We teach simple machines to classes of 8 to 12 year olds with building blocks that schools already own.
We need a motorised tower crane, supplied as a kit of building blocks, which pupils build, use and take apart.

1. Volume is 50,000 kits a year, at a middle price.
2. Pupils build it without tools. The motor unit and the battery unit may come ready assembled. All pieces must be usable in other models.
3. Pieces must fit the schools' blocks: 8 mm grid; bricks 9.6 mm and plates 3.2 mm high; studs 4.8 x 1.7 mm; round side holes 4.9 mm, 5.8 mm over a brick's base; cross-shaped axles 4.7 mm over the tips, with 1.8 mm arms.
4. It lifts our 53 g weighted brick, which sits on studs. On a level table it must not tip with twice that load.
5. The load hangs at least 170 mm from the middle of the mast.
6. Standing on a table, it lifts by at least 60 mm. Standing at an edge, it has at least 1.4 m of travel.
7. With fresh cells, and rigged as supplied, it hoists the load at 0.05 m/s or more over the whole travel.
8. Pupils can hang the load on one, two or three lines without extra pieces.
9. One control gives up, stop and down. A stopped load stays where it is.
10. If the hook is driven into the jib, nothing breaks.
11. Supply is 9 V from AA cells (IEC LR6), changed without tools. The battery unit also feeds our other units through their 2 x 2 stud plug: four poles 2 mm apart, carrying 9 V, motor, motor, 0 V.
12. A short circuit or a stalled motor must stay safe under EN IEC 62115.
13. Overall size is at most 400 x 120 x 300 mm, and mass at most 500 g with cells. The base must stand on a ledge 110 mm deep.
14. It is used indoors.

The designer's answer:

**1. What the crane has to carry**

The load is 53 g. Block and platform add about 30 g (estimate), so the string carries 0.083 kg x 9.81 = 0.81 N. Three cases size the rest:
- Hoisting: 0.81 N on a full reel of 7.6 mm working radius is 6.2 mN·m.
- Tipping: 106 g on the platform, 136 g in all on the string.
- Hook driven into the jib: the drive must give way before the joints do.

Stresses will be low. Grid, grip and mouldable walls set most sizes.

**2. Batteries as the counterweight**

The string falls 198 mm from the mast's middle, and the feet are 96 mm long, so the load hangs 150 mm beyond their front edge. The double load tips with 136 g x 150 mm = 20 g·m.

I hang the battery box behind the mast head, its middle 64 mm back. Box and cells, about 185 g, then act at 112 mm: 21 g·m. Mast, feet, winch and motor add about 116 g x 48 mm = 5.6 g·m, and the jib takes back about 3 to 4. That leaves about 23 g·m against 20, so the crane holds on one line. Three lines pull 162 mm out on average: 136 g x 162 mm = 22 g·m, too close to call on estimated masses.

The alternative is a box on the base, behind the mast. Even on the deepest base, 110 mm, and laid crosswise, its middle comes at most 93 mm behind the front edge; at the head it would be 55 + 64 = 119 mm. It would hold at the shortest reach, but the same cells would balance a fifth less, and the motor's lead would have to run up the mast. A dead weight on a tail would work, but it spends mass and money on nothing else.

**3. A mast of lapped beams that cannot fold**

A mast of stacked bricks needs 23 layers, and its rear side hangs on stud grip. I use eight 15-hole beams: four lower posts, and four upper posts lapped on them over two holes. Posts stand 32 mm apart along the jib.

At the point of tipping, about 5 N acts 48 mm ahead of the middle. Each front post is pushed with 5 N and each rear post pulled with 2.5 N. A post's weakest section, through a hole, is about 17 mm², so the stress is 0.3 MPa.

Each post has one pin at the foot and single pins at the ties, so the frame would fold like a parallelogram. Four diagonal braces stop it. They span 32 x 24 mm, which is 40 mm, so both ends land on grid holes. A push of 4 N x 48 / 222 = 0.9 N at the head tips the crane. A small tilt moves the head 216 mm per radian and stretches each brace 19 mm per radian, so a brace sees 0.9 x 216 / (4 x 19) = 2.6 N. Its axles grip at 10 N or more. With the feet clamped at an edge a push can be harder, but two of the four braces are then pressed together and need no grip.

**4. A jib in three steps**

Outer rails of 16 studs hold the mast, winch and battery box. Inner rails of 12 studs carry on from them, and two bent tip beams hold the sheaves. The inner sheave is 192 mm out. The platform's back stands 183 mm out, so the whole load is beyond 170 mm.

Two sheaves in the tip and one in the block allow one, two or three lines. With one line, the outer sheave and the block's sheave idle. Two lines as the standard rig would halve the speed to 0.03 m/s on a nearly empty reel, which is too slow.

**5. Seventy-five to one, with a belt that lets go**

A size 130 motor at 9,200 rpm driving the reel directly would run the string at 7 m/s, unloaded. Two planetary stages with 10-tooth suns in one shared 38-tooth ring give 4.8² = 23:1. A round belt on working diameters of 7.2 and 23.5 mm gives 3.3:1 more.

| At the winch | Value |
|---|---|
| Needed for 53 g | 6.2 mN·m plus friction |
| Rated | 20 mN·m |
| Belt slips (estimate) | 28 mN·m |
| Speed, loaded | 115 rpm |

A gear pair in place of the belt loses. A stalled gearmotor gives an estimated 110 mN·m, so the string would pull 110 x 3.3 / 7.6 = 48 N, more than an axle's grip of 10 to 35 N. The belt slips at 28 / 7.6 = 3.7 N.

The reel is 24 mm across its flanges, on a 10 mm core, and holds the 2 m string. The string wanders 6.5 mm to each side over 192 mm, under 2 degrees, so it needs no guide. The winch axle runs on its four tips in the rails' 4.9 mm holes with 0.2 mm play.

**6. Grip that children can undo**

- Studs are 4.84 mm in 4.8 mm sockets.
- Cross holes grip the axle's tips by 0.04 mm, over a short ring, 0.8 mm long in most of them, and are wider beside it. A full-length grip would be too tight to push by hand.
- Pins are 4.94 mm in 4.9 mm holes, with split lips that snap into a recess.

These faces need moulds true to 0.02 mm.

**7. Materials and processes at 50,000 kits**

- Bricks, plates, beams, wheels and housings: injection-moulded ABS, self-coloured. Walls are about 1 to 1.5 mm, with 0.5 degrees of draft except where studs grip.
- Pins, axles, ring gear and carriers: moulded acetal, which springs and slides.
- Planets: moulded PA6, running on acetal.
- Motor pinion: brass, turned and hobbed, pressed on a knurl.
- Cell contacts: 0.2 mm spring steel, stamped and plated. Plug contacts: blanked phosphor bronze.
- Bought: motor, switch, pin header, fuse, thermistor, capacitor, lead, screws, belt, string, cells.

**8. Power, and what guards it**

Six AA cells in series give 9 V. A reversing slide switch gives up, off and down; off leaves the outlet dead. A flat four-core lead joins the motor to a 2 x 2 plug. The inner cores feed the motor; the outer two end blind there. The plug repeats the outlet on its top, so another unit can be stacked on it. The lead crosses no moving joint.

A 0.9 A self-resetting fuse on the board guards against short circuits. Standing, it would be 12 mm tall, and the box has only 6.2 mm over the board, so it lies flat. It would not see a stall of about 0.7 A, so a thermistor that trips at 0.6 A lies on the motor can.

**9. Assembly**

Factory:
1. Motor, pinion and ring gear go into the housing, then planets and carriers; the nose snaps on.
2. Contacts are staked to the cell frame; board, slider and shell follow, with two screws.
3. The plug is closed on the lead with a cemented clamp.

Pupil:
1. Mid-mast bricks, upper posts, lower posts, feet, braces.
2. Jib with sheaves, pinned to the mast.
3. Reel, bushes and axle; battery box; motor on its roof bricks and plates; belt and plug.
4. Block, string and platform.

Service:
- Covers slide off by thumb for new cells.
- The belt lifts off its two wheels.
- Motor and battery unit come away whole.

**10. Check against the brief**

| Need | Verdict |
|---|---|
| 1 Volume, price | moulding suits the volume; not costed |
| 2 No tools, reusable pieces | no step needs a tool, and pieces keep to the grid; hand force to be tested: the battery box's lower axle passes four grips, up to 4 x 35 = 140 N, and they must be eased if pupils can't push it |
| 3 Fit with schools' blocks | met in sizes; grip to be tested |
| 4 Twice 53 g without tipping | met by moments on one line; I count on about 125 g, to be tested. Not shown on three lines: the parts must be weighed, and the box moved back if the margin is too thin |
| 5 Reach 170 mm | met, 198 mm |
| 6 Lift 60 mm; travel 1.4 m | lift met, 73 mm; use at an edge missed: travel is 1.6 m, but an overload can pull the crane down |
| 7 0.05 m/s | met by calculation: 0.09 full reel, 0.065 nearly empty |
| 8 One to three lines | sheaves are there; three-line run to be tested |
| 9 One control; load stays | control met; holding relies on gearmotor drag, to be tested |
| 10 Hook into jib | belt slips; to be tested |
| 11 AA cells, outlet | cells met: up to 50.5 mm long in a 50.9 mm room, behind covers that slide off by thumb; poles placed as asked, fit with the schools' plugs to be tested |
| 12 EN IEC 62115 | to be tested |
| 13 Size, mass, base | met without the clamp: 344 x 95 x 266 mm with the lead's loop, about 405 g, feet 96 mm; size and mass with it still open |
| 14 Indoors | met; no seals |

Weak spots, which I accept except for tipping:
- The belt does not guard against tipping. An overload tips the crane before the belt slips. On a table that stays open: the buyer must say whether a load limit marked on the platform is enough, or the clamp must serve there too. At an edge the crane could fall on a child, so before release the kit needs a hand-tightened clamp that holds the feet down against the belt's full pull: 28 mN·m / 5.4 mm = 5.2 N a line on a nearly empty reel, 15.6 N on three lines. The model does not have this clamp yet. Three lines leave the sheaves 150, 162 and 174 mm beyond the feet's front edge, so it has to hold 15.6 N x 162 mm = 2.5 N·m or more. Still to be worked out: how it grips ledges of different thickness, whether posts and pins bear that pull, and whether it fits in the 34 mm of height and the 95 g that need 13 leaves.
- Block and platform are tall, so little lift is left on the table.
- There is no limit switch at either end of the string.
- The pulley's rim passes the jib pins with only 0.3 mm.
- The empty platform hangs about 8 degrees nose up.

design.py (build123d, millimetres) builds the pieces and their assembly, and ends with product, the parts list, where each made piece names the folder of its shop programs. Its other words: bodies: what moves as one, the first standing still; joins: how the copies of a body hold; joints: a tree, each at 0 in the pose drawn; holds_by: the pair that keeps a setting, or hand, or load; flexible: thin and springy; stops: copies that meet at the end of a range; couples: gears, screws, belts and cables; cables: drawn only; order: each copy with the way it comes from, and how far; show: about six seconds of the product at work; planet: wheels on a carrier; edge: stands at a table's edge; in_place: wound, tied or threaded where it sits; carries: the load of its use; yearly: how many are made in a year; spec: the ratings, loads, sizes and flows of such a product; drives: what moves each axis; tools: tool points with their payload. Part 1 of 3:

FILE: design.py
"""Motorised tower crane from a kit of moulded building blocks."""

import math
from functools import cache

from build123d import *


ON_BASE = (Align.CENTER, Align.CENTER, Align.MIN)
BOTH_FACES = (Rot(0, 0, 0), Rot(180, 0, 0))
DRAFT = 0.5
LEAN = math.tan(math.radians(DRAFT))
LEAD_IN = 0.3

# Standard faces of the 8 mm stud-and-pin system; those that grip are moulded within 0.02
GRIP = 0.04  # interference of a stud or an axle
PITCH = 8
GAP = 0.2  # between neighbouring pieces
WIDTH = PITCH - GAP
BRICK_H = 9.6
PLATE_H = 3.2
WALL = 1.5
ROOF = 1.0
SOCKET = 4.8  # between the walls, tubes and pegs under a brick
STUD_D, STUD_H, STUD_BORE = SOCKET + GRIP, 1.7, 3
SEAT_H = 2.2  # the part of a socket that grips has no draft
HOLE_D, HOLE_Z = 4.9, 5.8
RECESS_D, RECESS_FLOOR, RECESS_H = 6, 5.7, 0.8
BOSS_D = 6.8  # round a side hole, inside a brick
BEAM_W = 7.4
POCKET_W, POCKET_H, EYE_D = 5.1, 3, 7.8
NECK, NECK_GROOVE = 2.6, (0.6, 0.15)
TUBE_D = 7  # under a plate, scalloped for the studs
AXLE_D, AXLE_ARM = 4.7, 1.84  # tips 0.2 under the pin hole
CROSS_D, CROSS_ARM = AXLE_D - GRIP, AXLE_ARM + GRIP  # a cross hole grips the axle's four tips; the arms have play, and only drive
CROSS_BAND, SOCKET_BAND = 0.8, 1.8  # it grips by a short ring, at 10 to 35 N
CROSS_RAMP, CROSS_RELIEF = 0.3, 0.06  # beside the ring it widens clear of the tips, and has draft from there to its mouths
PIN_D, PIN_BORE = 4.94, 3.2  # friction pin, tight in its hole
COLLAR_D, COLLAR_H = 5.6, 1.5
LIP_D, RIDGE_D, LIP_LAND = 5.2, 5.05, 0.1  # over a pin's lips, and over the ridges between two modules
LIP_R = 2.3  # lips and ridges are crescents of this radius, which fade out toward the slit
LIP_LEAD, LIP_BACK = 25, 35  # degrees of the ramps that lead in and let go
SLIT_W, SLIT_L = 1.2, 5.5
WINDOW_W, WINDOW_L = 1.8, 10.4  # the window that lets the ridges give
LIP_ROOM = 5.5  # where the lips open behind a hole that has one mouth
WAIST_D, FLANGE_H = 6.4, 1.2  # bushes and connectors
BUSH_WAIST = 6.6  # of the ABS bush, so that its wall fills
SLOPE_LIP = 1.7
KNEE = math.degrees(math.atan2(4, 3))  # bent beams keep to the grid by the 3-4-5 triangle

# Winch, belt and string
STRING_D = 0.8
SHEAVE_D, SHEAVE_W, SHEAVE_ROOT = 18, 14, 11.8
REEL_D, REEL_CORE = 24, 10
WINDING_D = 14.4  # 2 m of string
PULLEY_D, PULLEY_ROOT, BUSH_ROOT = 24, 22, 5.7
BELT_D = 1.5  # as stretched

# Gearmotor, about z with its output face on z = 0; depths run back from that face
MOTOR_D, MOTOR_L = 23.8, 47.9
MOTOR_FOOT = 12.2  # axis over the underside
MOTOR_BORE, MOTOR_FLAT = 20.7, 9.3
NOSE_L, SKIRT_L, LOBE_L = 8, 12, 21
LOBE_X = (2.6, 7.6, 9.6)  # inner edge, outer edge at the tip, outer edge at the root
HOOK_X, HOOK_D, BARB = (2.8, 5.2), (19.4, 21.8), 0.7  # the nose's upper hooks
CLAW_X, CLAW_Y, CLAW_T = (4.5, 6.8), -9.45, 1.15  # its lower hooks: sides, underside, thickness at the barb
HOOK_AT, HOOK_L, BARB_LAND = 23.2, 25.5, 0.6  # depths of a barb's face and tip, and its crest
DUCK = 0.5  # room under a hook, along the ring gear
NOSE_STEP = (4, 0.25)  # the crease round the nose: where, and how deep
NOSE_SOCKET_R = 1.5  # its stud sockets are rounded squares, which grip on four lines
REAR_WALL = 1.2
SLIP = 0.15  # play of the ring gear, the can and the barbs
RELIEF_Y, RELIEF_NECK, RELIEF_FLANGE = 7.9, (7, 2.6), (8.8, 3.6)  # the lead comes in over the can's flat
MODULE, PRESSURE_ANGLE, BACKLASH = 0.4, 25, 0.08
SUN_TEETH, PLANET_TEETH = 10, 14
RING_TEETH = SUN_TEETH + 2 * PLANET_TEETH
STAGE_RATIO = 1 + RING_TEETH / SUN_TEETH
ORBIT = MODULE * (SUN_TEETH + PLANET_TEETH) / 2
PLANETS = (90, 210, 330)
FACE_W, END_PLAY = 3, 0.1
PEG_D, RUN = 1.9, 0.2  # planet pegs and their running clearance
GATE_WELL = (4, 0.3)  # in a planet's face: the gates' marks lie below the running faces
CARRIER_D, OUTPUT_D = 14.2, 7
OUTPUT_DISC, SUN_DISC = 1.2, 1.6
SECOND_STAGE = NOSE_L + END_PLAY + OUTPUT_DISC + END_PLAY  # depth of the planets' front faces
FIRST_STAGE = SECOND_STAGE + FACE_W + END_PLAY + SUN_DISC + END_PLAY
RING_FLOOR = FIRST_STAGE + FACE_W + 2 * END_PLAY
CAN_AT = RING_FLOOR + 1.6
CAN_D, CAN_FLATS, CAN_L, CAN_CAP = 20.1, 15.1, 25, 5  # motor of size 130
CAN_BOSS, CAN_BOSS_H = 6.1, 1.5
SHAFT_D, SHAFT_L = 2, 5.6
KNURL_D, PINION_LEAD = SHAFT_D + 0.03, 0.15  # the pinion is pressed onto a knurl
CAP_STEP = 0.5  # the can's end cap is narrower all round
TAG_X, TAG_AT, TAG = 4.4, CAN_AT + 21.1, (0.4, 1.6, 2)  # the tags stand on the end cap's upper flat
WIRE_D = 0.5  # leads of the capacitor and the thermistor
CAPACITOR_Y, CAPACITOR_AT = 4.3, CAN_AT + CAN_L + 1.3
THERMISTOR_AT, THERMISTOR = 32, (5, 1.6)
THERMISTOR_Y = (CAN_FLATS + THERMISTOR[1]) / 2
CORE_D = 1.4  # each of the flat lead's four cores

# Battery box, about its middle
BOX_L, BOX_W, BOX_H, BOX_R = 62, 32.8, 56, 5
BOX_WALL, SIDE_WALL, COVER_T = 1.4, 0.95, 1.2
LUG_X, LUG_Y, LUG_Z, LUG_ROOT = 5 * PITCH, PITCH, 2 * PITCH, 0.8
DOOR_X, DOOR_TOP, DOOR_STEP = (-20.2, 27.2), 19.6, -18.8
SEAM = 0.1
GRIP_X, GRIP_TOP, GRIP_PITCH, GRIP_W, GRIP_H = 14.2, 14.6, 3.1, 1.4, 0.5
GRIPS = (12, 12, 12, 12, 11.5, 9, 6, 3)  # lengths of a cover's ribs, from the top
CELL_D, CELL_L, CELL_NUB = 14.3, 50.3, (5.1, 1.2)  # AA cell, IEC LR6: the box takes 49.2 to 50.5 by 14.5
CELL_Y, CELL_ROWS = 7.8, (-19.5, -4.9, 9.7)
PARTITION, FRAME_W, END_PLATE = 1, 27.2, 1.4
ROOM_L = 50.9  # between the end plates, which guide the cells and stop them before a leaf yields
PLATE_X = ROOM_L / 2 + END_PLATE
DECK_Z, SPINE_W = (17, 18.2), 4.6
BEAD_H, BEAD_RAMP, BEAD_L, BEAD_Z = 0.6, 35, 12, 18.9  # a cover's detent: height, degrees of its ramp to the slide, length, crest
BEAD_BACK = BEAD_H / math.tan(math.radians(BEAD_RAMP))
TONGUE_X, LOW_TONGUE_X = 17.5, 28  # a cover's tongues to each side
SCREW_Z, SCREW_SEAT, POST_X, POST_W, SCREW_BOSS = 22.7, 29, (21, 27.8), 4.4, 6.8
PILOT_D, PILOT_L = 1.7, 5.8
STRIP_T, STRIP_R, TIP_R, CORNER_R = 0.2, 0.8, 0.4, 0.25  # contact strip
LEAF_W = 3.8  # its window is narrower than a cell's nub
LEAF_ROOT, LEAF_L, TIP_L, LEAF_RISE, TIP_FALL = 1.8, 6.4, 3.8, 15, 50  # a ramp each way, and the tip stays behind the end plate's face
LEAF_FREE = 10  # degrees that a leaf is bent further than it sits: about 3 N on a cell, and half that on the shortest
LEAF_SPAN = 12.5  # from the pad's middle to the end of a leaf's window
PAD_L, PAD_W, LINK_HEEL, TERMINAL_HEEL = 3, 5.4, (4, 10), 2
STAKE_D, STAKE_HOLE, STAKE_HEAD = 1.6, 1.7, (3, 0.8)  # a peg at the root of each leaf
TAIL_W, TAIL_X = 1.2, PLATE_X + STRIP_T / 2
BOARD_X, BOARD_W, BOARD_Z, BOARD_T = (-20.5, 28.8), 25, 19.4, 1
BOARD_PEGS, BOARD_PEG_D = [(x, y) for x in (-15, 18) for y in (-9.5, 9.5)], 2
BOARD_RIBS = [(x, y) for x in (-10, 12) for y in (-11, 11)]  # in the shell, over the board
SWITCH_DRILL, HEADER_DRILL, TAIL_DRILL, NOTCH_R = 0.9, 0.8, 1.5, 1
SLIDER_AT, SLIDER_L, SLIDER_W, SLIDER_R, THROW = (-9, 2), 22, 6.6, 1, 2.5
KNOB_Z = 4 * PITCH
SWITCH, LEVER = (16, 6.6, 4.5), 2
SLIDER_PLAY = 0.25  # over and under its flange, and beyond each end of its travel
SWITCH_PINS = [(k * THROW, y) for y in (1.25, -1.25) for k in (-1.5, -0.5, 0.5, 1.5)]
OUTLET_X, PLUG_H = 2 * PITCH, 5.6
POLES, POLE_T = (-3, -1, 1, 3), 0.5  # 9 V, motor, motor, 0 V
TROUGH, FORK_T = (9.4, 2.7, 0.5), 0.4  # the poles stand in a trough in the outlet's ridge
GUIDE_D, FUNNEL_D, POLE_TIP = 0.8, 1.7, 0.15  # the shell's holes that centre the poles, and the poles' points
LAMP_AT = (6, -6)
FUSE_AT, FUSE, FUSE_LEAD = (-3.5, -7), (7.4, 3.1), (5, 2.55)  # place on the board; disc; where its leads go down, from its middle

# The crane: x along the jib, y across it, the near side first
SIDES = (-1, 1)
POSTS = (-2 * PITCH, 2 * PITCH)
LAP_Z = HOLE_Z + 13 * PITCH  # lowest hole of the upper posts
JIB_Z = LAP_Z + 14 * PITCH
TIE_Z = JIB_Z - 2 * PITCH
RAIL_Z = JIB_Z - HOLE_Z
MOTOR_Z = JIB_Z + 4 * PITCH
TIP_X = -21 * PITCH  # first hole of the tip beams
SHEAVE_X = (TIP_X - 3 * PITCH, TIP_X - 6 * PITCH)
NOSE_X, NOSE_Z = TIP_X - 8 * PITCH, JIB_Z - 4 * PITCH  # last hole of the tip beams
BOX_X = 8 * PITCH
FALL_X = SHEAVE_X[0] - (SHEAVE_ROOT + STRING_D) / 2
BLOCK_Z = 130
HOOK_Z = BLOCK_Z - 5 * PITCH
EYE_Z = BLOCK_Z + 4.5 * PITCH
KNOT_Z = EYE_Z + 10
HANG_X, HANG_Z = FALL_X - PITCH, HOOK_Z + BEAM_W / 2
BACK_X = HANG_X + 3 * PITCH * math.sin(math.radians(KNEE))
HEEL_Z = HANG_Z - 3 * PITCH * math.cos(math.radians(KNEE)) - 5 * PITCH


# ---------------------------------------------------------------- features of the building system
def level(z):
    return Plane.XY.offset(z)


def cross(across, arm):
    with BuildSketch() as section:
        Rectangle(across + 1, arm)
        Rectangle(arm, across + 1)
        Circle(across / 2, mode=Mode.INTERSECT)
    return section.sketch


@cache
def turned(*outline):
    """A solid about z from its outline in (radius, z)."""
    with BuildPart() as part:
        with BuildSketch(Plane.XZ):
            with BuildLine():
                Polyline(*outline, close=True)
            make_face()
        revolve(axis=Axis.Z)
    return part.part


def spindle(*half):
    """A full solid about z, alike on both sides of z = 0; the outline runs outward from there."""
    both = [(r, -z) for r, z in reversed(half) if z] + list(half)
    return turned((0, both[0][1]), *both, (0, both[-1][1]))


@cache
def stud(hollow=False):
    r, bore = STUD_D / 2, STUD_BORE / 2 * hollow
    return turned((bore, 0), (r, 0), (r, STUD_H - 0.2), (r - 0.2, STUD_H), (bore, STUD_H))


@cache
def pin_hole(length=WIDTH):
    """What a pin hole takes away: along z, with a recess at each mouth."""
    end = length / 2
    return spindle((HOLE_D / 2, 0), (HOLE_D / 2 + end * LEAN, end - RECESS_H), (RECESS_FLOOR / 2, end - RECESS_H), (RECESS_D / 2, end))


def pin_socket(depth):
    """A pin hole with one mouth, which lies on z = 0 and looks up."""
    with BuildPart() as socket:
        with Locations((0, 0, -depth)):
            add(pin_hole(2 * depth))
        split(bisect_by=level(-depth), keep=Keep.TOP)
    return socket.part


@cache
def cross_socket(depth, band=SOCKET_BAND):
    """A cross hole from its floor on z = 0 up to its mouth."""
    clear, flare = CROSS_D + CROSS_RELIEF, 2 * (depth - band) * LEAN
    with BuildPart() as socket:
        extrude(cross(CROSS_D, CROSS_ARM), amount=band)
        loft([level(band) * cross(CROSS_D, CROSS_ARM), level(band + CROSS_RAMP) * cross(clear, CROSS_ARM + 2 * CROSS_RAMP * LEAN),
              level(depth) * cross(clear + flare, CROSS_ARM + flare)], ruled=True)
    return socket.part


@cache
def cross_hole(length=WIDTH, band=CROSS_BAND):
    with BuildPart() as hole:
        with Locations(*BOTH_FACES):
            add(cross_socket(length / 2, band / 2))
    return hole.part


@cache
def axle(modules):
    end, r = (modules * PITCH - GAP) / 2, AXLE_D / 2
    with BuildPart() as part:
        extrude(cross(AXLE_D, AXLE_ARM), amount=end, both=True)
        add(spindle((r + 0.2, end - 0.8), (r - 0.6, end)), mode=Mode.INTERSECT)
    return part.part


@cache
def sockets(long, wide, depth, holed=False):
    """The room under a brick or plate: studs are gripped between its walls and its pegs or tubes."""
    size = ((long - 1) * PITCH + SOCKET, (wide - 1) * PITCH + SOCKET)
    with BuildPart() as room:
        Box(*size, min(depth, SEAT_H), align=ON_BASE)
        if depth > SEAT_H + 0.01:
            with BuildSketch(level(SEAT_H)):
                Rectangle(*size)
            extrude(amount=depth - SEAT_H, taper=DRAFT)
        with BuildSketch():
            with GridLocations(PITCH, 0, long - 1, 1):
                Circle((TUBE_D if wide == 2 else PITCH - SOCKET) / 2)
            if wide == 2:
                with GridLocations(PITCH, PITCH, long, wide):
                    Circle(SOCKET / 2, mode=Mode.SUBTRACT)
        extrude(amount=min(depth, POCKET_H) if holed else depth, mode=Mode.SUBTRACT)
        if holed:
            with BuildSketch(Plane.XZ):
                with Locations((0, HOLE_Z)), GridLocations(PITCH, 0, long - 1, 1):
                    Circle(BOSS_D / 2)
                    Trapezoid(BOSS_D, depth - HOLE_Z, 90 + DRAFT, align=(Align.CENTER, Align.MIN))
            extrude(amount=WIDTH / 2, both=True, mode=Mode.SUBTRACT)
    return room.part


def blank(long, wide, height):
    with BuildPart() as part:
        with BuildSketch():
            Rectangle(long * PITCH - GAP, wide * PITCH - GAP)
        extrude(amount=height, taper=DRAFT)
    return part.part


def holed_brick(long, hole):
    with BuildPart() as brick:
        add(blank(long, 1, BRICK_H))
        add(sockets(long, 1, BRICK_H - ROOF, True), mode=Mode.SUBTRACT)
        with Locations(Plane.XZ), Locations((0, HOLE_Z)), GridLocations(PITCH, 0, long - 1, 1):
            add(hole, mode=Mode.SUBTRACT)
        with Locations((0, 0, BRICK_H)), GridLocations(PITCH, 0, long, 1):
            add(stud(True))
    return brick.part


def plate(long, wide):
    with BuildPart() as part:
        add(blank(long, wide, PLATE_H))
        add(sockets(long, wide, PLATE_H - ROOF), mode=Mode.SUBTRACT)
        with Locations((0, 0, PLATE_H)), GridLocations(PITCH, PITCH, long, wide):
            add(stud())
        if wide == 2:
            with GridLocations(PITCH, 0, long - 1, 1):
                Cylinder(HOLE_D / 2, PLATE_H, align=ON_BASE, mode=Mode.SUBTRACT)
    return part.part


@cache
def pocket():
    """The waisted pocket between two holes, in a beam's upper face."""
    with BuildPart() as part:
        with BuildSketch(level(WIDTH / 2)):
            Rectangle(PITCH / 2, POCKET_W)
            Rectangle(PITCH, NECK, mode=Mode.SUBTRACT)
            with GridLocations(PITCH, 0, 2, 1):
                Circle(EYE_D / 2, mode=Mode.SUBTRACT)
        extrude(amount=-POCKET_H, taper=2 * DRAFT)
        with Locations((0, 0, WIDTH / 2 - NECK_GROOVE[1])):
            Box(NECK_GROOVE[0], NECK + 1, NECK_GROOVE[1], align=ON_BASE)
    return part.part


def run_of(start, angle, count):
    """Places of holes in a row."""
    return [Vector(start) + Vector(k * PITCH, 0).rotate(Axis.Z, angle) for k in range(count)]


def beam(holes, corners, crosses=None):
    """A beam in the xy plane. corners: the holes at its ends and bends; crosses: hole and angle of each cross hole."""
    crosses = crosses or {}
    neighbours = [(a, b) for a, b in zip(holes, holes[1:]) if (b - a).length < PITCH + 0.1]
    heading = lambda a, b: math.degrees(math.atan2((b - a).Y, (b - a).X))
    with BuildPart() as part:
        for i, k in zip(corners, corners[1:]):
            with BuildSketch():
                with Locations((holes[i] + holes[k]) / 2):
                    SlotCenterToCenter((holes[k] - holes[i]).length, BEAM_W, rotation=heading(holes[i], holes[k]))
            extrude(amount=WIDTH / 2, both=True, taper=DRAFT)
        with Locations(*[Location((a + b) / 2, heading(a, b)) for a, b in neighbours]), Locations(*BOTH_FACES):
            add(pocket(), mode=Mode.SUBTRACT)
        with Locations(*[p for k, p in enumerate(holes) if k not in crosses]):
            add(pin_hole(), mode=Mode.SUBTRACT)
        for k, angle in crosses.items():
            with Locations(Location(holes[k], angle)):
                add(cross_hole(), mode=Mode.SUBTRACT)
    return part.part


def pin_bore(modules):
    """The bore of a pin, which narrows toward its collar."""
    tip = modules * PITCH - GAP / 2
    return turned((0, -GAP / 2), (PIN_BORE / 2 - (tip + 1) * LEAN, -GAP / 2), (PIN_BORE / 2, tip), (0, tip))


def pin_slit(modules):
    """The slit in a pin's tip, along y; it narrows toward its root."""
    tip, half = modules * PITCH - GAP / 2, SLIT_W / 2
    with BuildPart() as slit:
        with BuildSketch(Plane.XZ):
            with BuildLine():
                root = tip - SLIT_L + half
                Polyline((-half, root), (-half - SLIT_L * LEAN, tip), (half + SLIT_L * LEAN, tip), (half, root))
                ThreePointArc((half, root), (0, root - half), (-half, root))
            make_face()
        extrude(amount=LIP_D / 2, both=True)
    return slit.part


def crescents(across, step):
    """Two catches, on +x and -x, that lie in the recess of a hole whose step is at z = step."""
    lead, back = (math.tan(math.radians(a)) for a in (LIP_LEAD, LIP_BACK))
    crest = step + (across - PIN_D) / 2 / back
    end = min(step + RECESS_H, crest + LIP_LAND + 0.3 / lead)
    catch = turned((0, crest - 0.3 / back), (LIP_R - 0.3, crest - 0.3 / back), (LIP_R, crest), (LIP_R, crest + LIP_LAND),
                   (LIP_R - (end - crest - LIP_LAND) * lead, end), (0, end))
    with BuildPart() as pair:
        with GridLocations(across - 2 * LIP_R, 0, 2, 1):
            add(catch)
    return pair.part


@cache
def pin_end(modules):
    """A split friction pin from z = 0 up. Its lips give 0.15 and snap into a hole's recess.
    A pin of two modules has two low ridges half way, on the middle of a long window; its slit stands square to that window."""
    r, tip = PIN_D / 2, modules * PITCH - GAP / 2
    with BuildPart() as pin:
        add(turned((0, 0), (r, 0), (r, tip - RECESS_H + LIP_LAND), (r - 0.25, tip), (0, tip)))
        with Locations(Rot(0, 0, 90 * (modules - 1))):
            add(crescents(LIP_D, tip - RECESS_H))
            add(pin_slit(modules), mode=Mode.SUBTRACT)
        if modules > 1:
            add(crescents(RIDGE_D, PITCH - GAP / 2 - RECESS_H))
            with BuildSketch(Plane.XZ):
                with Locations((0, PITCH - RECESS_H)):
                    SlotOverall(WINDOW_L, WINDOW_W, rotation=90)
            extrude(amount=LIP_D, both=True, mode=Mode.SUBTRACT)
        add(pin_bore(modules), mode=Mode.SUBTRACT)
    return pin.part


def collar():
    return turned((PIN_BORE / 2, -COLLAR_H / 2), (COLLAR_D / 2, -COLLAR_H / 2), (COLLAR_D / 2, COLLAR_H / 2), (PIN_BORE / 2, COLLAR_H / 2))


def double_pin(modules):
    with BuildPart() as pin:
        add(collar())
        add(pin_end(modules))
        add(pin_end(1), rotation=(180, 0, 0))
    return pin.part


# ---------------------------------------------------------------- bricks and plates
def make_brick_1x16():
    return holed_brick(16, pin_hole())


def make_brick_1x12():
    return holed_brick(12, pin_hole())


def make_brick_1x8():
    return holed_brick(8, pin_hole())


def make_brick_1x6():
    return holed_brick(6, pin_hole())


def make_brick_1x4():
    return holed_brick(4, pin_hole())


def make_brick_1x2():
    return holed_brick(2, pin_hole())


def make_cross_hole_brick():
    return holed_brick(2, cross_hole())


def make_roof_brick():
    def above(z):
        return Plane((0, 0, z), x_dir=(0, 1, 0), z_dir=(-1, 0, 1))

    with BuildPart() as room:
        add(sockets(2, 1, BRICK_H - ROOF))
        split(bisect_by=above(BRICK_H - ROOF * math.sqrt(2)), keep=Keep.BOTTOM)
        with BuildSketch(level(POCKET_H)):  # a rib ties the peg to the walls
            Rectangle(ROOF, WIDTH)
        extrude(amount=BRICK_H, taper=-DRAFT, mode=Mode.SUBTRACT)
    with BuildPart() as brick:
        add(blank(2, 1, BRICK_H))
        split(bisect_by=above(SLOPE_LIP + PITCH - GAP / 2), keep=Keep.BOTTOM)
        add(room.part, mode=Mode.SUBTRACT)
        with Locations((PITCH / 2, 0, BRICK_H)):
            add(stud())
    return brick.part


def make_plate_2x6():
    return plate(6, 2)


def make_plate_2x4():
    return plate(4, 2)


def make_plate_1x4():
    return plate(4, 1)


def make_plate_1x2():
    return plate(2, 1)


def make_tile_1x4():
    with BuildPart() as tile:
        add(blank(4, 1, PLATE_H))
        fillet(tile.edges().group_by(Axis.Z)[-1], LEAD_IN)
        add(sockets(4, 1, PLATE_H - ROOF), mode=Mode.SUBTRACT)
    return tile.part


# ---------------------------------------------------------------- beams, each from its first hole
def straight_beam(count):
    return beam(run_of((0, 0), 0, count), (0, -1))


def make_beam_15():
    return straight_beam(15)


def make_beam_7():
    return straight_beam(7)


def make_beam_5():
    return straight_beam(5)


def make_tip_beam():
    back, nose = run_of((0, 0), 0, 7), run_of((8 * PITCH, 2 * PITCH), 90, 3)
    slant = Location((back[-1] + nose[0]) / 2, 45)
    with BuildPart() as part:
        add(beam(back + nose, (0, 6, 7, 9), {0: 0, 9: 0}))
        with BuildSketch(Plane(slant)):  # slotted hole in the slanting part
            SlotCenterToCenter(PITCH - 1, HOLE_D)
        extrude(amount=WIDTH / 2, both=True, taper=-2 * DRAFT, mode=Mode.SUBTRACT)
        for s in SIDES:
            with BuildSketch(Plane(slant).offset(s * (WIDTH / 2 - RECESS_H))):
                SlotCenterToCenter(PITCH - 1, RECESS_FLOOR - 0.2)
            extrude(amount=s * RECESS_H, taper=-10, mode=Mode.SUBTRACT)
    return part.part


def make_bent_beam():
    back = run_of((0, 0), 0, 6)
    return beam(back + run_of(back[-1], KNEE, 4)[1:], (0, 5, 8), {0: 0, 8: KNEE})


def make_angle_beam():
    back = run_of((0, 0), 0, 4)
    return beam(back + run_of(back[-1], 90, 2)[1:], (0, 3, 4), {0: 0})


# ---------------------------------------------------------------- pins, axles and connectors, along z
def make_friction_pin():
    return double_pin(1)


def make_long_pin():
    return double_pin(2)


def make_axle_pin():
    with BuildPart() as pin:
        add(axle(2))
        split(bisect_by=Plane.XY, keep=Keep.BOTTOM)
        with Locations((0, 0, -GAP / 4)):
            Cylinder(COLLAR_D / 2, COLLAR_H / 2, align=ON_BASE)
        add(pin_end(1))
    return pin.part


def slit_bush(hole, waist=WAIST_D):
    end = WIDTH / 2
    with BuildPart() as bush:
        add(spindle((waist / 2, end - FLANGE_H - 0.4), (BEAM_W / 2, end - FLANGE_H), (BEAM_W / 2, end - LEAD_IN), (BEAM_W / 2 - LEAD_IN, end)))
        add(hole, mode=Mode.SUBTRACT)
        Box(SLIT_W, BEAM_W, WIDTH / 2, mode=Mode.SUBTRACT)  # a window on each side
    return bush.part


def make_bush():
    return slit_bush(cross_hole(), BUSH_WAIST)


def make_bush_pin():
    with BuildPart() as pin:
        with Locations((0, 0, -PITCH / 2)):
            add(slit_bush(Location((0, 0, WIDTH / 2), (180, 0, 0)) * cross_socket(WIDTH)))
        with Locations((0, 0, -GAP / 2)):
            Cylinder(COLLAR_D / 2, COLLAR_H / 2, align=ON_BASE)
        add(pin_bore(2), mode=Mode.SUBTRACT)
        add(pin_end(2))
    return pin.part


def make_half_bush():
    end = (PITCH / 2 - GAP) / 2
    with BuildPart() as bush:
        add(spindle((BUSH_ROOT / 2, 0.45), (BEAM_W / 2, end - 0.8), (BEAM_W / 2, end)))
        add(cross_hole(), mode=Mode.SUBTRACT)
    return bush.part


def make_axle_2():
    return axle(2)


def make_axle_4():
    return axle(4)


def make_axle_5():
    return axle(5)


def make_axle_6():
    return axle(6)


def make_axle_8():
    return axle(8)


def make_axle_sleeve():
    end, flute = PITCH - GAP / 2, 2.1
    with BuildPart() as sleeve:
        add(spindle((BEAM_W / 2, end - LEAD_IN), (BEAM_W / 2 - LEAD_IN, end)))
        add(cross_hole(2 * PITCH, 2 * SOCKET_BAND), mode=Mode.SUBTRACT)
        with GridLocations(3 * flute, 3 * flute, 2, 2):
            Box(flute, flute, 2 * (end - FLANGE_H), mode=Mode.SUBTRACT)
    return sleeve.part


def make_brace_end():
    end = 1.5 * PITCH - GAP / 2
    waist = WAIST_D / 2 + 0.15  # fuller than a bush's, so that the wall round the blind socket fills
    with BuildPart() as part:
        with BuildSketch():
            Circle(BEAM_W / 2)
        extrude(amount=WIDTH / 2, both=True, taper=DRAFT)
        with Locations(Plane.YZ):
            add(turned((0, 0), (waist, 0), (waist, end - 2.5), (BEAM_W / 2, end - FLANGE_H), (BEAM_W / 2, end), (0, end)))
            with Locations((0, 0, PITCH / 2)):
                add(cross_socket(PITCH), mode=Mode.SUBTRACT)
        add(cross_hole(), mode=Mode.SUBTRACT)
    return part.part


def make_cross_block():
    """Two pin holes along z, and at the origin a cross hole along y."""
    with BuildPart() as block:
        add(beam(run_of((PITCH, 0), 0, 2), (0, -1)))
        with Locations(Plane.XZ):
            Cylinder(BEAM_W / 2, WIDTH)
        with BuildSketch():
            with Locations((PITCH / 2, 0)):
                Rectangle(PITCH / 2 + 1, BEAM_W - 0.2)
        extrude(amount=WAIST_D / 2 - LEAD_IN, both=True)
        with Locations(Plane.XZ):
            add(cross_hole(), mode=Mode.SUBTRACT)
        with Locations((PITCH, 0)):
            add(pin_hole(), mode=Mode.SUBTRACT)
    return block.part


def make_crank():
    """Serves as the hook: boss down at the origin, pin up at the arm's end."""
    half = PITCH / 4
    with BuildPart() as crank:
        with BuildSketch():
            with Locations((-PITCH, 0)):
                SlotCenterToCenter(2 * PITCH, BEAM_W)
        extrude(amount=-2 * half, taper=DRAFT)
        with BuildSketch(level(-2 * half)):
            Circle(BEAM_W / 2 - 0.1)
        extrude(amount=2 * half - WIDTH, taper=DRAFT)
        with Locations((0, 0, -WIDTH / 2), (-PITCH, 0, -WIDTH / 2)):
            add(cross_hole(), mode=Mode.SUBTRACT)
        with Locations((-2 * PITCH, 0)):
            Cylinder(COLLAR_D / 2, COLLAR_H / 2, align=ON_BASE)
            Cylinder(PIN_BORE / 2, PITCH, mode=Mode.SUBTRACT)
            add(pin_end(1))
    return crank.part


# ---------------------------------------------------------------- wheels, belt and string, about z
def make_sheave():
    r, root, end = SHEAVE_D / 2, SHEAVE_ROOT / 2, SHEAVE_W / 2
    hub, web = BOSS_D / 2, 0.7
    with BuildPart() as sheave:
        add(spindle((root, 0.5), (r - 0.5, 1.7), (r - 0.5, 2.7), (r - 1.3, 3), (r - 1.3, end - 1.4), (r, end - 1.1), (r, end)))
        face = turned((hub + 0.1, web), (root - 1.2, web), (root - 1, 2.6), (r - 2.6, 3.6), (r - 2.5, end - 0.8), (r - 1.2, end - 0.8),
                      (r - 1.1, end), (hub, end))
        add(face, mode=Mode.SUBTRACT)
        add(face, rotation=(180, 0, 0), mode=Mode.SUBTRACT)
        add(cross_hole(SHEAVE_W), mode=Mode.SUBTRACT)
    return sheave.part


def make_pulley():
    r, end = PULLEY_D / 2, (PITCH / 2 - GAP) / 2
    with BuildPart() as pulley:
        add(spindle((PULLEY_ROOT / 2, 0.45), (r, 1.1), (r, end)))
        with BuildSketch(level(end - 0.6), level(-end)):
            Circle(r - 1.2)
            Circle(BEAM_W / 2, mode=Mode.SUBTRACT)
        extrude(amount=0.6, dir=(0, 0, 1), mode=Mode.SUBTRACT)
        with PolarLocations(PITCH, 6, start_angle=90):
            Cylinder(HOLE_D / 2, WIDTH, mode=Mode.SUBTRACT)
        add(cross_hole(), mode=Mode.SUBTRACT)
    return pulley.part


def make_reel():
    end = PITCH - GAP / 2
    with BuildPart() as reel:
        add(spindle((REEL_CORE / 2, end - FLANGE_H - 0.2), (REEL_D / 2, end - FLANGE_H), (REEL_D / 2, end)))
        add(cross_hole(2 * PITCH), mode=Mode.SUBTRACT)
        with Locations((0, REEL_CORE / 2 + 1.2)):  # the string is knotted through a flange
            Cylinder(STRING_D, 2 * PITCH, mode=Mode.SUBTRACT)
    return reel.part


def make_string_winding():
    with BuildPart() as winding:
        Cylinder(WINDING_D / 2, 2 * (PITCH - FLANGE_H) - 0.6)
        Cylinder(REEL_CORE / 2, 2 * PITCH, mode=Mode.SUBTRACT)
    return winding.part


def make_knot():
    with BuildPart() as knot:
        with Locations(Rot(0, 20, 0)):
            Torus(1, STRING_D * 0.6)
            with Locations((0, 0, STRING_D), (0, 0, -STRING_D)):
                Torus(0.85, STRING_D * 0.6)
    return knot.part


def make_belt():
    """Round the pulley at the origin and the half bush above it."""
    large, small, span = (PULLEY_ROOT + BELT_D) / 2, (BUSH_ROOT + BELT_D) / 2, MOTOR_Z - JIB_Z
    slope = math.asin((large - small) / span)
    low = Vector(large * math.cos(slope), large * math.sin(slope))
    high = Vector(small * math.cos(slope), span + small * math.sin(slope))
    with BuildPart() as belt:
        with BuildLine() as middle:
            Line(low, high)
            ThreePointArc(high, (0, span + small), (-high.X, high.Y))
            Line((-high.X, high.Y), (-low.X, low.Y))
            ThreePointArc((-low.X, low.Y), (0, -large), low)
        with BuildSketch(Plane(low, z_dir=high - low)):
            Circle(BELT_D / 2)
        sweep(path=middle.wire())
    return belt.part


# ---------------------------------------------------------------- gearmotor
def gear(teeth, inner=False):
    """Involute outline with a tooth on +x; inner: the room inside a ring gear."""
    angle = math.radians(PRESSURE_ANGLE)
    pitch = MODULE * teeth / 2
    base = pitch * math.cos(angle)
    tip, root = (pitch + 1.25 * MODULE, pitch - 0.9 * MODULE) if inner else (pitch + MODULE, pitch - 1.25 * MODULE)
    thick = math.pi * MODULE / 2 + (BACKLASH if inner else -BACKLASH) / 2
    involute = lambda a: math.tan(a) - a
    half = lambda r: thick / 2 / pitch + involute(angle) - involute(math.acos(min(base / r, 1)))
    point = lambda r, a: (r * math.cos(a), r * math.sin(a))
    start, step = max(root, base), 2 * math.pi / teeth
    radii = [start + (tip - start) * k / 3 for k in range(4)]
    with BuildSketch() as outline:
        with BuildLine():
            for a in (k * step for k in range(teeth)):
                for side in SIDES:
                    Spline(*[point(r, a + side * half(r)) for r in radii])
                    if root < base:
                        Line(point(root, a + side * half(root)), point(base, a + side * half(base)))
                ThreePointArc(point(tip, a - half(tip)), point(tip, a), point(tip, a + half(tip)))
                ThreePointArc(point(root, a + half(root)), point(root, a + step / 2), point(root, a + step - half(root)))
        make_face()
    return outline.sketch


def motor_skin(front, back):
    """The barrel on its foot of two studs' width, between two depths."""
    foot = PITCH - GAP / 2
    with BuildPart() as skin:
        with BuildSketch(level(-back)):
            Circle(MOTOR_D / 2)
            Polygon((-foot, -MOTOR_FOOT), (foot, -MOTOR_FOOT), (foot + 0.4, -PITCH), (-foot - 0.4, -PITCH), align=None)
        extrude(amount=back - front)
    return skin.part


def motor_room(back, less=0.0):
    """The bore behind the nose: round, with a flat floor that keys the ring gear."""
    with BuildPart() as room:
        with BuildSketch(level(-NOSE_L)):
            Circle(MOTOR_BORE / 2 - less)
            with Locations((0, less - MOTOR_FLAT)):
                Rectangle(MOTOR_D, MOTOR_D, align=(Align.CENTER, Align.MIN), mode=Mode.INTERSECT)
        extrude(amount=NOSE_L - back, taper=DRAFT)
    return room.part


def upper_pair(outline, inner, outer):
    """Two pieces of a tube's upper half, left and right; outline: (x, depth) seen from above."""
    with BuildPart() as pair:
        with BuildSketch(Plane.XZ):
            with BuildLine():
                Polyline(*[(x, -depth) for x, depth in outline], close=True)
            make_face()
            mirror(about=Plane.YZ)
        extrude(amount=MOTOR_D, dir=(0, 1, 0))
        add(turned((inner / 2, 0), (outer / 2, 0), (outer / 2, -2 * MOTOR_L), (inner / 2, -2 * MOTOR_L)), mode=Mode.INTERSECT)
    return pair.part


def strip(x0, x1, front, back):
    return (x0, front), (x1, front), (x1, back), (x0, back)


def lobes(seam):
    inner, tip, root = LOBE_X
    return (inner - seam, SKIRT_L - 1), (root + seam, SKIRT_L - 1), (root + seam, SKIRT_L), (tip + seam, LOBE_L + seam), (inner - seam, LOBE_L + seam)


def hook_ways():
    return upper_pair(strip(HOOK_X[0] - SEAM, HOOK_X[1] + SEAM, NOSE_L - 1, HOOK_L + LEAD_IN), HOOK_D[0] - GAP, HOOK_D[1] + SEAM)


def claw_pair(*outline, wider=0.0):
    """The same for the lower hooks, from their outline in (y, depth)."""
    with BuildPart() as pair:
        with BuildSketch(Plane.YZ.offset(CLAW_X[0] - wider)):
            with BuildLine():
                Polyline(*[(y, -depth) for y, depth in outline], close=True)
            make_face()
        extrude(amount=CLAW_X[1] - CLAW_X[0] + 2 * wider, dir=(1, 0, 0))
        mirror(about=Plane.YZ)
    return pair.part


def claw_ways():
    return claw_pair(*strip(CLAW_Y - SEAM / 2, -CLAW_X[0], NOSE_L - 1, HOOK_L + LEAD_IN), wider=SEAM)


def lip_rooms():
    """Behind the nose's pin holes, and on through its skirt."""
    r, step = LIP_ROOM / 2, PITCH - GAP / 2 - RECESS_H
    with BuildPart() as rooms:
        with PolarLocations(PITCH, 4):
            add(turned((0, -step), (r, -step), (r + (SKIRT_L - step) * LEAN, -SKIRT_L), (0, -SKIRT_L)))
    return rooms.part


def make_motor_nose():
    """Four hooks with square barbs, two above and two below, hold it on the housing; each catches by 0.65."""
    inner, outer, crest = HOOK_D[0] / 2, HOOK_D[1] / 2, HOOK_AT + BARB_LAND
    with BuildPart() as claws:
        top = CLAW_Y + CLAW_T
        add(claw_pair((CLAW_Y, NOSE_L), (CLAW_Y, HOOK_AT), (CLAW_Y - BARB, HOOK_AT), (CLAW_Y - BARB, crest), (CLAW_Y + SLIP, HOOK_L),
                      (top - LEAD_IN, HOOK_L), (top, HOOK_AT), (top + SLIP, NOSE_L)))
        add(turned((0, -NOSE_L), (inner - SLIP, -NOSE_L), (inner, -HOOK_L), (0, -HOOK_L)), mode=Mode.SUBTRACT)
    with BuildPart() as crease:
        r, (depth, cut) = MOTOR_D / 2, NOSE_STEP
        add(turned((r - cut, -depth), (r + cut, 2 * cut - depth), (r + cut, -2 * cut - depth)))
        split(bisect_by=Plane.ZX.offset(1 - PITCH), keep=Keep.TOP)
    with BuildPart() as nose:
        add(motor_skin(GAP / 2, SKIRT_L))
        chamfer(nose.edges().group_by(Axis.Z)[-1], LEAD_IN)
        add(crease.part, mode=Mode.SUBTRACT)
        with Locations((0, SEAM / 2 - MOTOR_FLAT, -NOSE_L)):
            Box(MOTOR_D, MOTOR_D, MOTOR_D, align=(Align.CENTER, Align.MAX, Align.MAX), mode=Mode.SUBTRACT)
        add(upper_pair(lobes(0), MOTOR_BORE - 1, MOTOR_D))
        r = MOTOR_BORE / 2  # the lobes thin toward their tips, to give with the hooks
        add(turned((0, -NOSE_L), (r, -NOSE_L), (r + (SKIRT_L - NOSE_L) * LEAN, -SKIRT_L), (r + 0.4, -LOBE_L), (0, -LOBE_L)), mode=Mode.SUBTRACT)
        add(upper_pair(strip(*HOOK_X, NOSE_L, HOOK_L), *HOOK_D))
        with BuildPart(mode=Mode.PRIVATE) as barbs:
            add(upper_pair(strip(*HOOK_X, HOOK_AT, HOOK_L), HOOK_D[0], MOTOR_D))
            add(turned((0, -HOOK_AT), (outer + BARB, -HOOK_AT), (outer + BARB, -crest), (outer - 0.2, -HOOK_L), (0, -HOOK_L)), mode=Mode.INTERSECT)
        add(barbs.part)
        add(claws.part)
        add(turned((0, -CAN_AT), (inner - SLIP, -CAN_AT), (inner + 0.4, -HOOK_L), (0, -HOOK_L)), mode=Mode.SUBTRACT)  # the hooks duck past ring gear and can
        Cylinder((OUTPUT_D + RUN) / 2, 2 * NOSE_L, mode=Mode.SUBTRACT)  # the output's plain bearing
        with Locations((0, 0, -GAP / 2)), PolarLocations(PITCH, 4):
            add(pin_socket(WIDTH - RECESS_H), mode=Mode.SUBTRACT)
        add(lip_rooms(), mode=Mode.SUBTRACT)
        for depth, d in ((POCKET_H, MOTOR_BORE), (NOSE_L, HOOK_D[0] - 2 * GAP)):  # a pocket in each quarter of each face
            with BuildSketch(level(-depth)):
                Circle(d / 2)
                Rectangle(MOTOR_D, BEAM_W, mode=Mode.SUBTRACT)
                Rectangle(BEAM_W, MOTOR_D, mode=Mode.SUBTRACT)
                with Locations((0, 0.4 - MOTOR_FLAT)):
                    Rectangle(MOTOR_D, MOTOR_D, align=(Align.CENTER, Align.MIN), mode=Mode.INTERSECT)
            extrude(amount=POCKET_H, dir=(0, 0, 1), mode=Mode.SUBTRACT)
        with BuildSketch(Plane(Location((0, -MOTOR_FOOT, -PITCH / 2), (-90, 0, 0)))):
            with GridLocations(PITCH, 0, 2, 1):
                RectangleRounded(SOCKET, SOCKET, NOSE_SOCKET_R)
        extrude(amount=STUD_H + 0.1, mode=Mode.SUBTRACT)
    return nose.part


def make_motor_housing():
    with BuildPart() as housing:
        add(motor_skin(NOSE_L + SEAM / 2, MOTOR_L))
        chamfer(housing.edges().group_by(Axis.Z)[0], 0.6)
        with Locations((0, -MOTOR_FLAT, -SKIRT_L - SEAM / 2)):
            Box(2 * MOTOR_D, MOTOR_D, MOTOR_D, align=(Align.CENTER, Align.MIN, Align.MIN), mode=Mode.SUBTRACT)
        add(motor_room(MOTOR_L - REAR_WALL), mode=Mode.SUBTRACT)
        add(upper_pair(lobes(SEAM), MOTOR_BORE - 2, MOTOR_D + 1), mode=Mode.SUBTRACT)
        add(hook_ways(), mode=Mode.SUBTRACT)
        add(claw_ways(), mode=Mode.SUBTRACT)
        add(claw_pair(*strip(-MOTOR_FOOT, -MOTOR_FLAT, HOOK_AT - SLIP, HOOK_L + LEAD_IN), wider=SEAM), mode=Mode.SUBTRACT)  # windows in the floor
        add(upper_pair(strip(HOOK_X[0] - SEAM, LOBE_X[1], HOOK_AT - SLIP, HOOK_L + LEAD_IN), MOTOR_BORE - 2, MOTOR_D + 1), mode=Mode.SUBTRACT)
        add(upper_pair(strip(HOOK_X[0] - SEAM, LOBE_X[1], HOOK_L + 1.5, HOOK_L + 2.9), MOTOR_D - 1, MOTOR_D + 1), mode=Mode.SUBTRACT)
        add(upper_pair(strip(LOBE_X[1] - 1.6, LOBE_X[1], HOOK_L + 4, MOTOR_L + 1), MOTOR_D - 0.8, MOTOR_D + 1), mode=Mode.SUBTRACT)  # creases
        with Locations((0, 0, REAR_WALL - MOTOR_L)):  # backs the can's rear boss
            Cylinder(CAN_BOSS / 2, MOTOR_L - REAR_WALL - CAN_AT - CAN_L - CAN_BOSS_H - SLIP, align=ON_BASE)
        with BuildSketch(level(-MOTOR_L)):  # the flat lead leaves here
            with Locations((0, RELIEF_Y)):
                RectangleRounded(RELIEF_NECK[0] + GAP, RELIEF_NECK[1] + GAP, 0.9)
        extrude(amount=REAR_WALL, mode=Mode.SUBTRACT)
        with Locations(Location((0, -MOTOR_FOOT, -3.5 * PITCH), (-90, 0, 90))):
            add(sockets(5, 2, STUD_H + 0.1), mode=Mode.SUBTRACT)
            with GridLocations(PITCH, 0, 4, 1):
                Cylinder(SOCKET / 2, STUD_H + 0.1, align=ON_BASE, mode=Mode.SUBTRACT)
    return housing.part


def make_ring_gear():
    jaws = 3  # reach over the can's flats
    floor, back = HOOK_D[0] / 2 - DUCK, CAN_AT + jaws
    with BuildPart() as ways:  # for the nose's hooks
        with BuildSketch(level(-NOSE_L)):
            with Locations(*[(s * sum(HOOK_X) / 2, 0) for s in SIDES]):
                Rectangle(HOOK_X[1] - HOOK_X[0] + 2 * SEAM, MOTOR_D / 2, align=(Align.CENTER, Align.MIN))
            with Locations(*[(s * sum(CLAW_X) / 2, -1) for s in SIDES]):
                Rectangle(CLAW_X[1] - CLAW_X[0] + 2 * SEAM, MOTOR_D / 2, align=(Align.CENTER, Align.MAX))
        extrude(amount=NOSE_L - back, taper=-2 * DRAFT)
        add(turned((0, -NOSE_L), (floor, -NOSE_L), (floor - SLIP, -back), (0, -back)), mode=Mode.SUBTRACT)
    with BuildPart() as ring:
        add(motor_room(back, less=SLIP / 2))
        with BuildSketch(level(-CAN_AT)):
            Circle(MOTOR_D / 2)
            Rectangle(2 * HOOK_X[0] - 1, MOTOR_D, mode=Mode.SUBTRACT)
            Rectangle(MOTOR_D, CAN_FLATS + SLIP)
        extrude(amount=-jaws, mode=Mode.SUBTRACT)
        add(ways.part, mode=Mode.SUBTRACT)
        extrude(level(-RING_FLOOR) * gear(RING_TEETH, inner=True).rotate(Axis.Z, PLANETS[0]), amount=RING_FLOOR, dir=(0, 0, 1), mode=Mode.SUBTRACT)
        with BuildSketch(level(-SECOND_STAGE - END_PLAY)):
            Circle(MODULE * (RING_TEETH / 2 + 1.4))
        extrude(amount=SECOND_STAGE, taper=-4 * DRAFT, mode=Mode.SUBTRACT)
        Cylinder((CAN_BOSS + SLIP) / 2, 2 * MOTOR_L, mode=Mode.SUBTRACT)
    return ring.part


def make_planet():
    with BuildPart() as planet:
        extrude(gear(PLANET_TEETH), amount=FACE_W, dir=(0, 0, -1))
        Cylinder((PEG_D + RUN) / 2, 2 * FACE_W, mode=Mode.SUBTRACT)
        Cylinder(GATE_WELL[0] / 2, 2 * GATE_WELL[1], mode=Mode.SUBTRACT)
    return planet.part


def make_pinion():
    with BuildPart() as pinion:
        extrude(gear(SUN_TEETH), amount=FACE_W, dir=(0, 0, -1))
        r = SHAFT_D / 2
        add(turned((0, 0), (r, 0), (r, PINION_LEAD - FACE_W), (r + PINION_LEAD, -FACE_W), (0, -FACE_W)), mode=Mode.SUBTRACT)
    return pinion.part


def carrier(thickness):
    """A disc on z = 0 with three planet pegs under it."""
    r = PEG_D / 2
    with BuildPart() as part:
        Cylinder(CARRIER_D / 2, thickness, align=ON_BASE)
        with PolarLocations(ORBIT, len(PLANETS), start_angle=PLANETS[0]):
            add(turned((0, 0), (r, 0), (r, LEAD_IN - FACE_W), (r - LEAD_IN, -FACE_W), (0, -FACE_W)))
    return part.part


def make_sun_carrier():
    with BuildPart() as part:
        add(carrier(SUN_DISC))
        extrude(level(SUN_DISC) * gear(SUN_TEETH).rotate(Axis.Z, PLANETS[0] + 180 / SUN_TEETH), amount=FACE_W, dir=(0, 0, 1))
        with Locations((0, 0, SUN_DISC + FACE_W)):  # runs in the output carrier
            Cylinder(PEG_D / 2, OUTPUT_DISC, align=ON_BASE)
        Cylinder((SHAFT_D + RUN) / 2, SUN_DISC - 0.6, align=ON_BASE, mode=Mode.SUBTRACT)  # and on the motor shaft
    return part.part


def make_output_carrier():
    with BuildPart() as part:
        add(carrier(OUTPUT_DISC))
        r, top = OUTPUT_D / 2, OUTPUT_DISC + NOSE_L
        add(turned((0, 0), (r, 0), (r, top - LEAD_IN), (r - LEAD_IN, top), (0, top)))
        with Locations((0, 0, top - PITCH)):
            add(cross_socket(PITCH), mode=Mode.SUBTRACT)
        Cylinder((PEG_D + RUN) / 2, 2 * OUTPUT_DISC, mode=Mode.SUBTRACT)
    return part.part


def make_motor_can():  # front face on z = 0
    with BuildPart() as can:
        with BuildSketch():
            Circle(CAN_D / 2)
            Rectangle(CAN_D, CAN_FLATS, mode=Mode.INTERSECT)
        extrude(amount=CAN_CAP - CAN_L)
        fillet(can.edges().group_by(Axis.Z)[-1], 0.9)
        with BuildSketch(level(CAN_CAP - CAN_L)):
            Circle(CAN_D / 2 - CAP_STEP)
            Rectangle(CAN_D, CAN_FLATS - 2 * CAP_STEP, mode=Mode.INTERSECT)
        extrude(amount=-CAN_CAP)
        with Locations((0, 0, 0), (0, 0, -CAN_L - CAN_BOSS_H)):
            Cylinder(CAN_BOSS / 2, CAN_BOSS_H, align=ON_BASE)
        with Locations((0, 0, -CAN_L)):
            Cylinder(SHAFT_D / 2 + 0.02, CAN_L + CAN_BOSS_H, align=ON_BASE, mode=Mode.SUBTRACT)
        with Locations(*[(s * TAG_X, (CAN_FLATS + TAG[1]) / 2 - CAP_STEP, CAN_AT - TAG_AT) for s in SIDES]):
            Box(*TAG)
    return can.part


def make_motor_shaft():
    r, knurl, seat = SHAFT_D / 2, KNURL_D / 2, CAN_AT - FIRST_STAGE - END_PLAY
    return turned((0, 0.1 - CAN_L), (r, 0.1 - CAN_L), (r, seat - FACE_W), (knurl, seat - FACE_W + 0.2), (knurl, seat - 0.2), (r, seat),
                  (r, SHAFT_L - 0.2), (r - 0.2, SHAFT_L), (0, SHAFT_L))


def wire(*points):
    """A component's bent lead."""
    with BuildPart() as lead:
        with BuildLine() as middle:
            FilletPolyline(*points, radius=WIRE_D)
        with BuildSketch(Plane(points[0], z_dir=Vector(points[1]) - Vector(points[0]))):
            Circle(WIRE_D / 2)
        sweep(path=middle.wire())
    return lead.part


def make_capacitor():  # behind the can; its leads reach forward to the tags' outer faces
    x, rise, reach = TAG_X + (TAG[0] + WIRE_D) / 2 - 0.02, RELIEF_Y - CAPACITOR_Y, CAPACITOR_AT - TAG_AT + TAG[2] / 4
    with BuildPart() as capacitor:
        add(spindle((1.1, 1.4), (0.6, 1.8)), rotation=(0, 90, 0))
        add(wire((-x, rise, reach), (-x, rise, 0), (-x, 0, 0), (x, 0, 0), (x, rise, 0), (x, rise, reach)))
    return capacitor.part


def make_strain_relief():  # moulded on the lead; its flange is shut in between the rear wall, on z = 0, and the can
    flange = MOTOR_L - REAR_WALL - CAN_AT - CAN_L - END_PLAY
    with BuildPart() as relief:
        with BuildSketch():
            with Locations((0, (RELIEF_NECK[1] - RELIEF_FLANGE[1]) / 2)):
                RectangleRounded(*RELIEF_FLANGE, 0.8)
        extrude(amount=flange)
        with BuildSketch():
            RectangleRounded(*RELIEF_NECK, 0.8)
        extrude(amount=-REAR_WALL)
        for cores, reach in ((4, flange / 2), (2, flange)):  # the outer cores end inside
            with BuildSketch(level(-REAR_WALL)):
                SlotOverall(cores * CORE_D, CORE_D)
            extrude(amount=REAR_WALL + reach, mode=Mode.SUBTRACT)
    return relief.part


def make_thermistor():  # lies on the can's flat, which warms it; one lead meets a core end on, the other a tag
    (d, t), legs = THERMISTOR, 2.4
    feed, tag, end = -CORE_D / 2, (TAG[0] + WIRE_D) / 2 - TAG_X - 0.02, THERMISTOR_AT - TAG_AT - TAG[2] / 4
    with BuildPart() as thermistor:
        with Locations(Location((feed - legs / 2, 0, 0), (90, 0, 0))):
            add(spindle((d / 2, t / 4), (d / 2 - 0.4, t / 2)))
        with Locations((feed, 0, end)):
            Cylinder(WIRE_D / 2, -end, align=ON_BASE)
        add(wire((feed - legs, 0, 0), (feed - legs, 0, 0.4 * end), (tag, 0, 0.7 * end), (tag, 0, end)))
    return thermistor.part


# ---------------------------------------------------------------- battery box
def end_wall(z):
    """Inner face of the shell's end walls, which lean for draft."""
    return BOX_L / 2 - BOX_WALL - (z + BOX_H / 2) * LEAN

def door(seam=0.0):
    """Outline of a cover, seen from its own side."""
    left, right, end = DOOR_X[0] + seam, DOOR_X[1] - seam, BOX_L / 2 - BOX_WALL - seam
    top, step = DOOR_TOP - seam, DOOR_STEP - seam
    with BuildSketch() as outline:
        Polygon((-end, -BOX_H), (end, -BOX_H), (end, step), (right, step), (right, top), (left, top), (left, step), (-end, step), align=None)
        fillet(outline.vertices().group_by(Axis.Y)[-1], 3 - seam)
        fillet([v for v in outline.vertices() if abs(v.Y - step) < 0.01 and abs(v.X) < end - 0.01], 1.8 + seam)
    return outline.sketch


def lug_blank():
    with BuildPart() as lug:
        with BuildSketch(Plane.YZ.offset(BOX_L / 2 - 0.5)):
            with Locations((LUG_Y, 0)):
                SlotCenterToCenter(2 * LUG_Z, WIDTH, rotation=90)
        extrude(amount=LUG_X + BEAM_W / 2 - BOX_L / 2 + 0.5, taper=DRAFT)
    return lug.part


def lug_windows():
    """At each end of a lug: the window in which a lengthwise pin's lips open, and a shallow pocket."""
    face, root, step = LUG_Y + WIDTH / 2, BOX_L / 2 + LUG_ROOT, LUG_X + BEAM_W / 2 - WIDTH + RECESS_H
    with BuildPart() as windows:
        with BuildSketch(Plane.YZ.offset(root)):
            with Locations((LUG_Y, LUG_Z)):
                Circle(LIP_ROOM / 2)
                Trapezoid(LIP_ROOM + WIDTH * LEAN, WIDTH / 2, 90 + DRAFT, rotation=-90, align=(Align.CENTER, Align.MIN))
        extrude(amount=step - root)
        with BuildSketch(Plane.XZ.offset(-face)):
            with Locations((LUG_X, PITCH)):
                Rectangle(POCKET_W, EYE_D / 2 + 1.1, align=(Align.CENTER, Align.MIN))
                Circle(EYE_D / 2, mode=Mode.SUBTRACT)
        extrude(amount=2, mode=Mode.ADD)
        mirror(about=Plane.XY)
    return windows.part


def lug():
    """Three pin holes across, one at each end lengthwise, and a truss to the end wall."""
    face, root, bar = LUG_Y + WIDTH / 2, BOX_L / 2 + LUG_ROOT, LUG_X - BEAM_W / 2 - 0.3
    side = Plane.XZ.offset(-face)
    with BuildPart() as part:
        add(lug_blank())
        with BuildSketch(side):
            for z in (-PITCH, 0, PITCH):
                Polygon((bar, z - 3.1), (bar, z + 3.1), (root + 1, z), align=None)
            for z in (k * PITCH for k in (-1.5, -0.5, 0.5, 1.5)):
                Polygon((root, z + 3.1), (root, z - 3.1), (bar - 1, z), align=None)
            Rectangle(2 * LUG_X, 2 * LUG_Z - WIDTH, mode=Mode.INTERSECT)
        extrude(amount=WIDTH - WALL, taper=DRAFT, mode=Mode.SUBTRACT)
        with Locations(*[Location((LUG_X, LUG_Y, z * PITCH), (-90, 0, 90)) for z in (-0.5, 0.5)]):
            add(pocket(), mode=Mode.SUBTRACT)
        with Locations(side), Locations((LUG_X, 0)), GridLocations(0, PITCH, 1, 3):
            Cylinder(HOLE_D / 2, WIDTH, align=ON_BASE, mode=Mode.SUBTRACT)
            Cylinder(RECESS_D / 2, RECESS_H, align=ON_BASE, mode=Mode.SUBTRACT)
        with BuildSketch(Plane((LUG_X, face - WIDTH + RECESS_H, 0), x_dir=(1, LEAN, 0), z_dir=(LEAN, -1, 0))):
            with GridLocations(0, PITCH, 1, 3):  # the inner recesses run out to the lug's end, where the mould's slide leaves
                Circle(RECESS_D / 2)
                Trapezoid(RECESS_D + 2 * BEAM_W * LEAN, BEAM_W, 90 + DRAFT, rotation=-90, align=(Align.CENTER, Align.MIN))
        extrude(amount=2 * RECESS_H, mode=Mode.SUBTRACT)
        with Locations(Plane.YZ.offset(LUG_X + BEAM_W / 2)), Locations((LUG_Y, -LUG_Z), (LUG_Y, LUG_Z)):
            add(pin_socket(WIDTH - RECESS_H), mode=Mode.SUBTRACT)
        add(lug_windows(), mode=Mode.SUBTRACT)
    return part.part


def outlet():
    """The 2 x 2 power connector's face on z = 0: two studs, and a ridge round the poles that keys the plug."""
    with BuildPart() as part:
        with BuildSketch():
            with Locations((0, PITCH / 2)):
                SlotOverall(PITCH + SOCKET - GAP, SOCKET - GAP)
                RectangleRounded(*TROUGH, mode=Mode.SUBTRACT)
        extrude(amount=STUD_H)
        with Locations((0, -PITCH / 2)), GridLocations(PITCH, 0, 2, 1):
            add(stud(True))
    return part.part


def at_poles(z):
    return Locations(*[(x, PITCH / 2, z) for x in POLES])


def shell_room():
    top, ceiling = BOX_H / 2, BOX_H / 2 - BOX_WALL
    with BuildPart() as room:
        with BuildSketch(level(-top)):
            Rectangle(BOX_L - 2 * BOX_WALL, BOX_W - 2 * SIDE_WALL)
        extrude(amount=BOX_H - BOX_WALL, taper=DRAFT)
        fillet(room.edges().filter_by(Axis.X).group_by(Axis.Z)[-1], BOX_R - BOX_WALL)
        with BuildSketch(Plane.XZ):  # lead-in for the cell frame
            with Locations((0, -top)):
                Trapezoid(BOX_L - 2 * BOX_WALL + 2 * LEAD_IN, 1, 70, align=(Align.CENTER, Align.MIN))
        extrude(amount=BOX_W / 2 - SIDE_WALL - GAP, both=True)
        with Locations(*[(s * (POST_X[1] + 2), 0, ceiling) for s in SIDES]):  # screw bosses
            Box(4, SCREW_BOSS, ceiling - SCREW_Z + 3.3, align=(Align.CENTER, Align.CENTER, Align.MAX), mode=Mode.SUBTRACT)
        with BuildSketch(level(BOARD_Z + BOARD_T + SEAM)):  # ribs keep the board on its pegs
            with Locations(*BOARD_RIBS):
                Rectangle(1.2, 3)
        extrude(amount=PITCH, taper=-DRAFT, mode=Mode.SUBTRACT)
    return room.part


def make_box_shell():
    top = BOX_H / 2
    with BuildPart() as shell:
        with BuildSketch(Plane.YZ):
            RectangleRounded(BOX_W, BOX_H, BOX_R)
        extrude(amount=BOX_L / 2, both=True)
        fillet(shell.edges().filter_by(Axis.X, reverse=True), 0.8)
        with BuildPart(mode=Mode.PRIVATE) as lugs:
            add(lug())
            mirror(about=Plane.XZ)
            mirror(about=Plane.YZ)
        add(lugs.part)
        add(shell_room(), mode=Mode.SUBTRACT)
        for turn in (0, 180):
            opening = Rot(0, 0, turn) * (Plane.XZ.offset(BOX_W / 2 - 2) * door())
            extrude(opening, amount=3, dir=Vector(0, -1).rotate(Axis.Z, turn), mode=Mode.SUBTRACT)
            with Locations(Rot(0, 0, turn)), Locations(Plane.YZ.offset(BOX_L / 2)), Locations((0, SCREW_Z)):
                CounterBoreHole(1.2, 2.25, BOX_L / 2 - SCREW_SEAT, depth=BOX_L / 2 - POST_X[1])
        with BuildSketch(level(top)):
            with Locations(SLIDER_AT):
                RectangleRounded(SLIDER_L + 2 * (THROW + SLIDER_PLAY), SLIDER_W + 2 * SLIDER_PLAY, SLIDER_R + SLIDER_PLAY)
        extrude(amount=-BOX_WALL, mode=Mode.SUBTRACT)
        with Locations((*LAMP_AT, top)):
            Cylinder(1, 2 * BOX_WALL, mode=Mode.SUBTRACT)
        with Locations((OUTLET_X, 0, top)):
            add(outlet())
            with at_poles(0):
                add(turned((0, 0), (GUIDE_D / 2, 0), (GUIDE_D / 2, -0.6), (FUNNEL_D / 2, -BOX_WALL), (0, -BOX_WALL)), mode=Mode.SUBTRACT)
    return shell.part
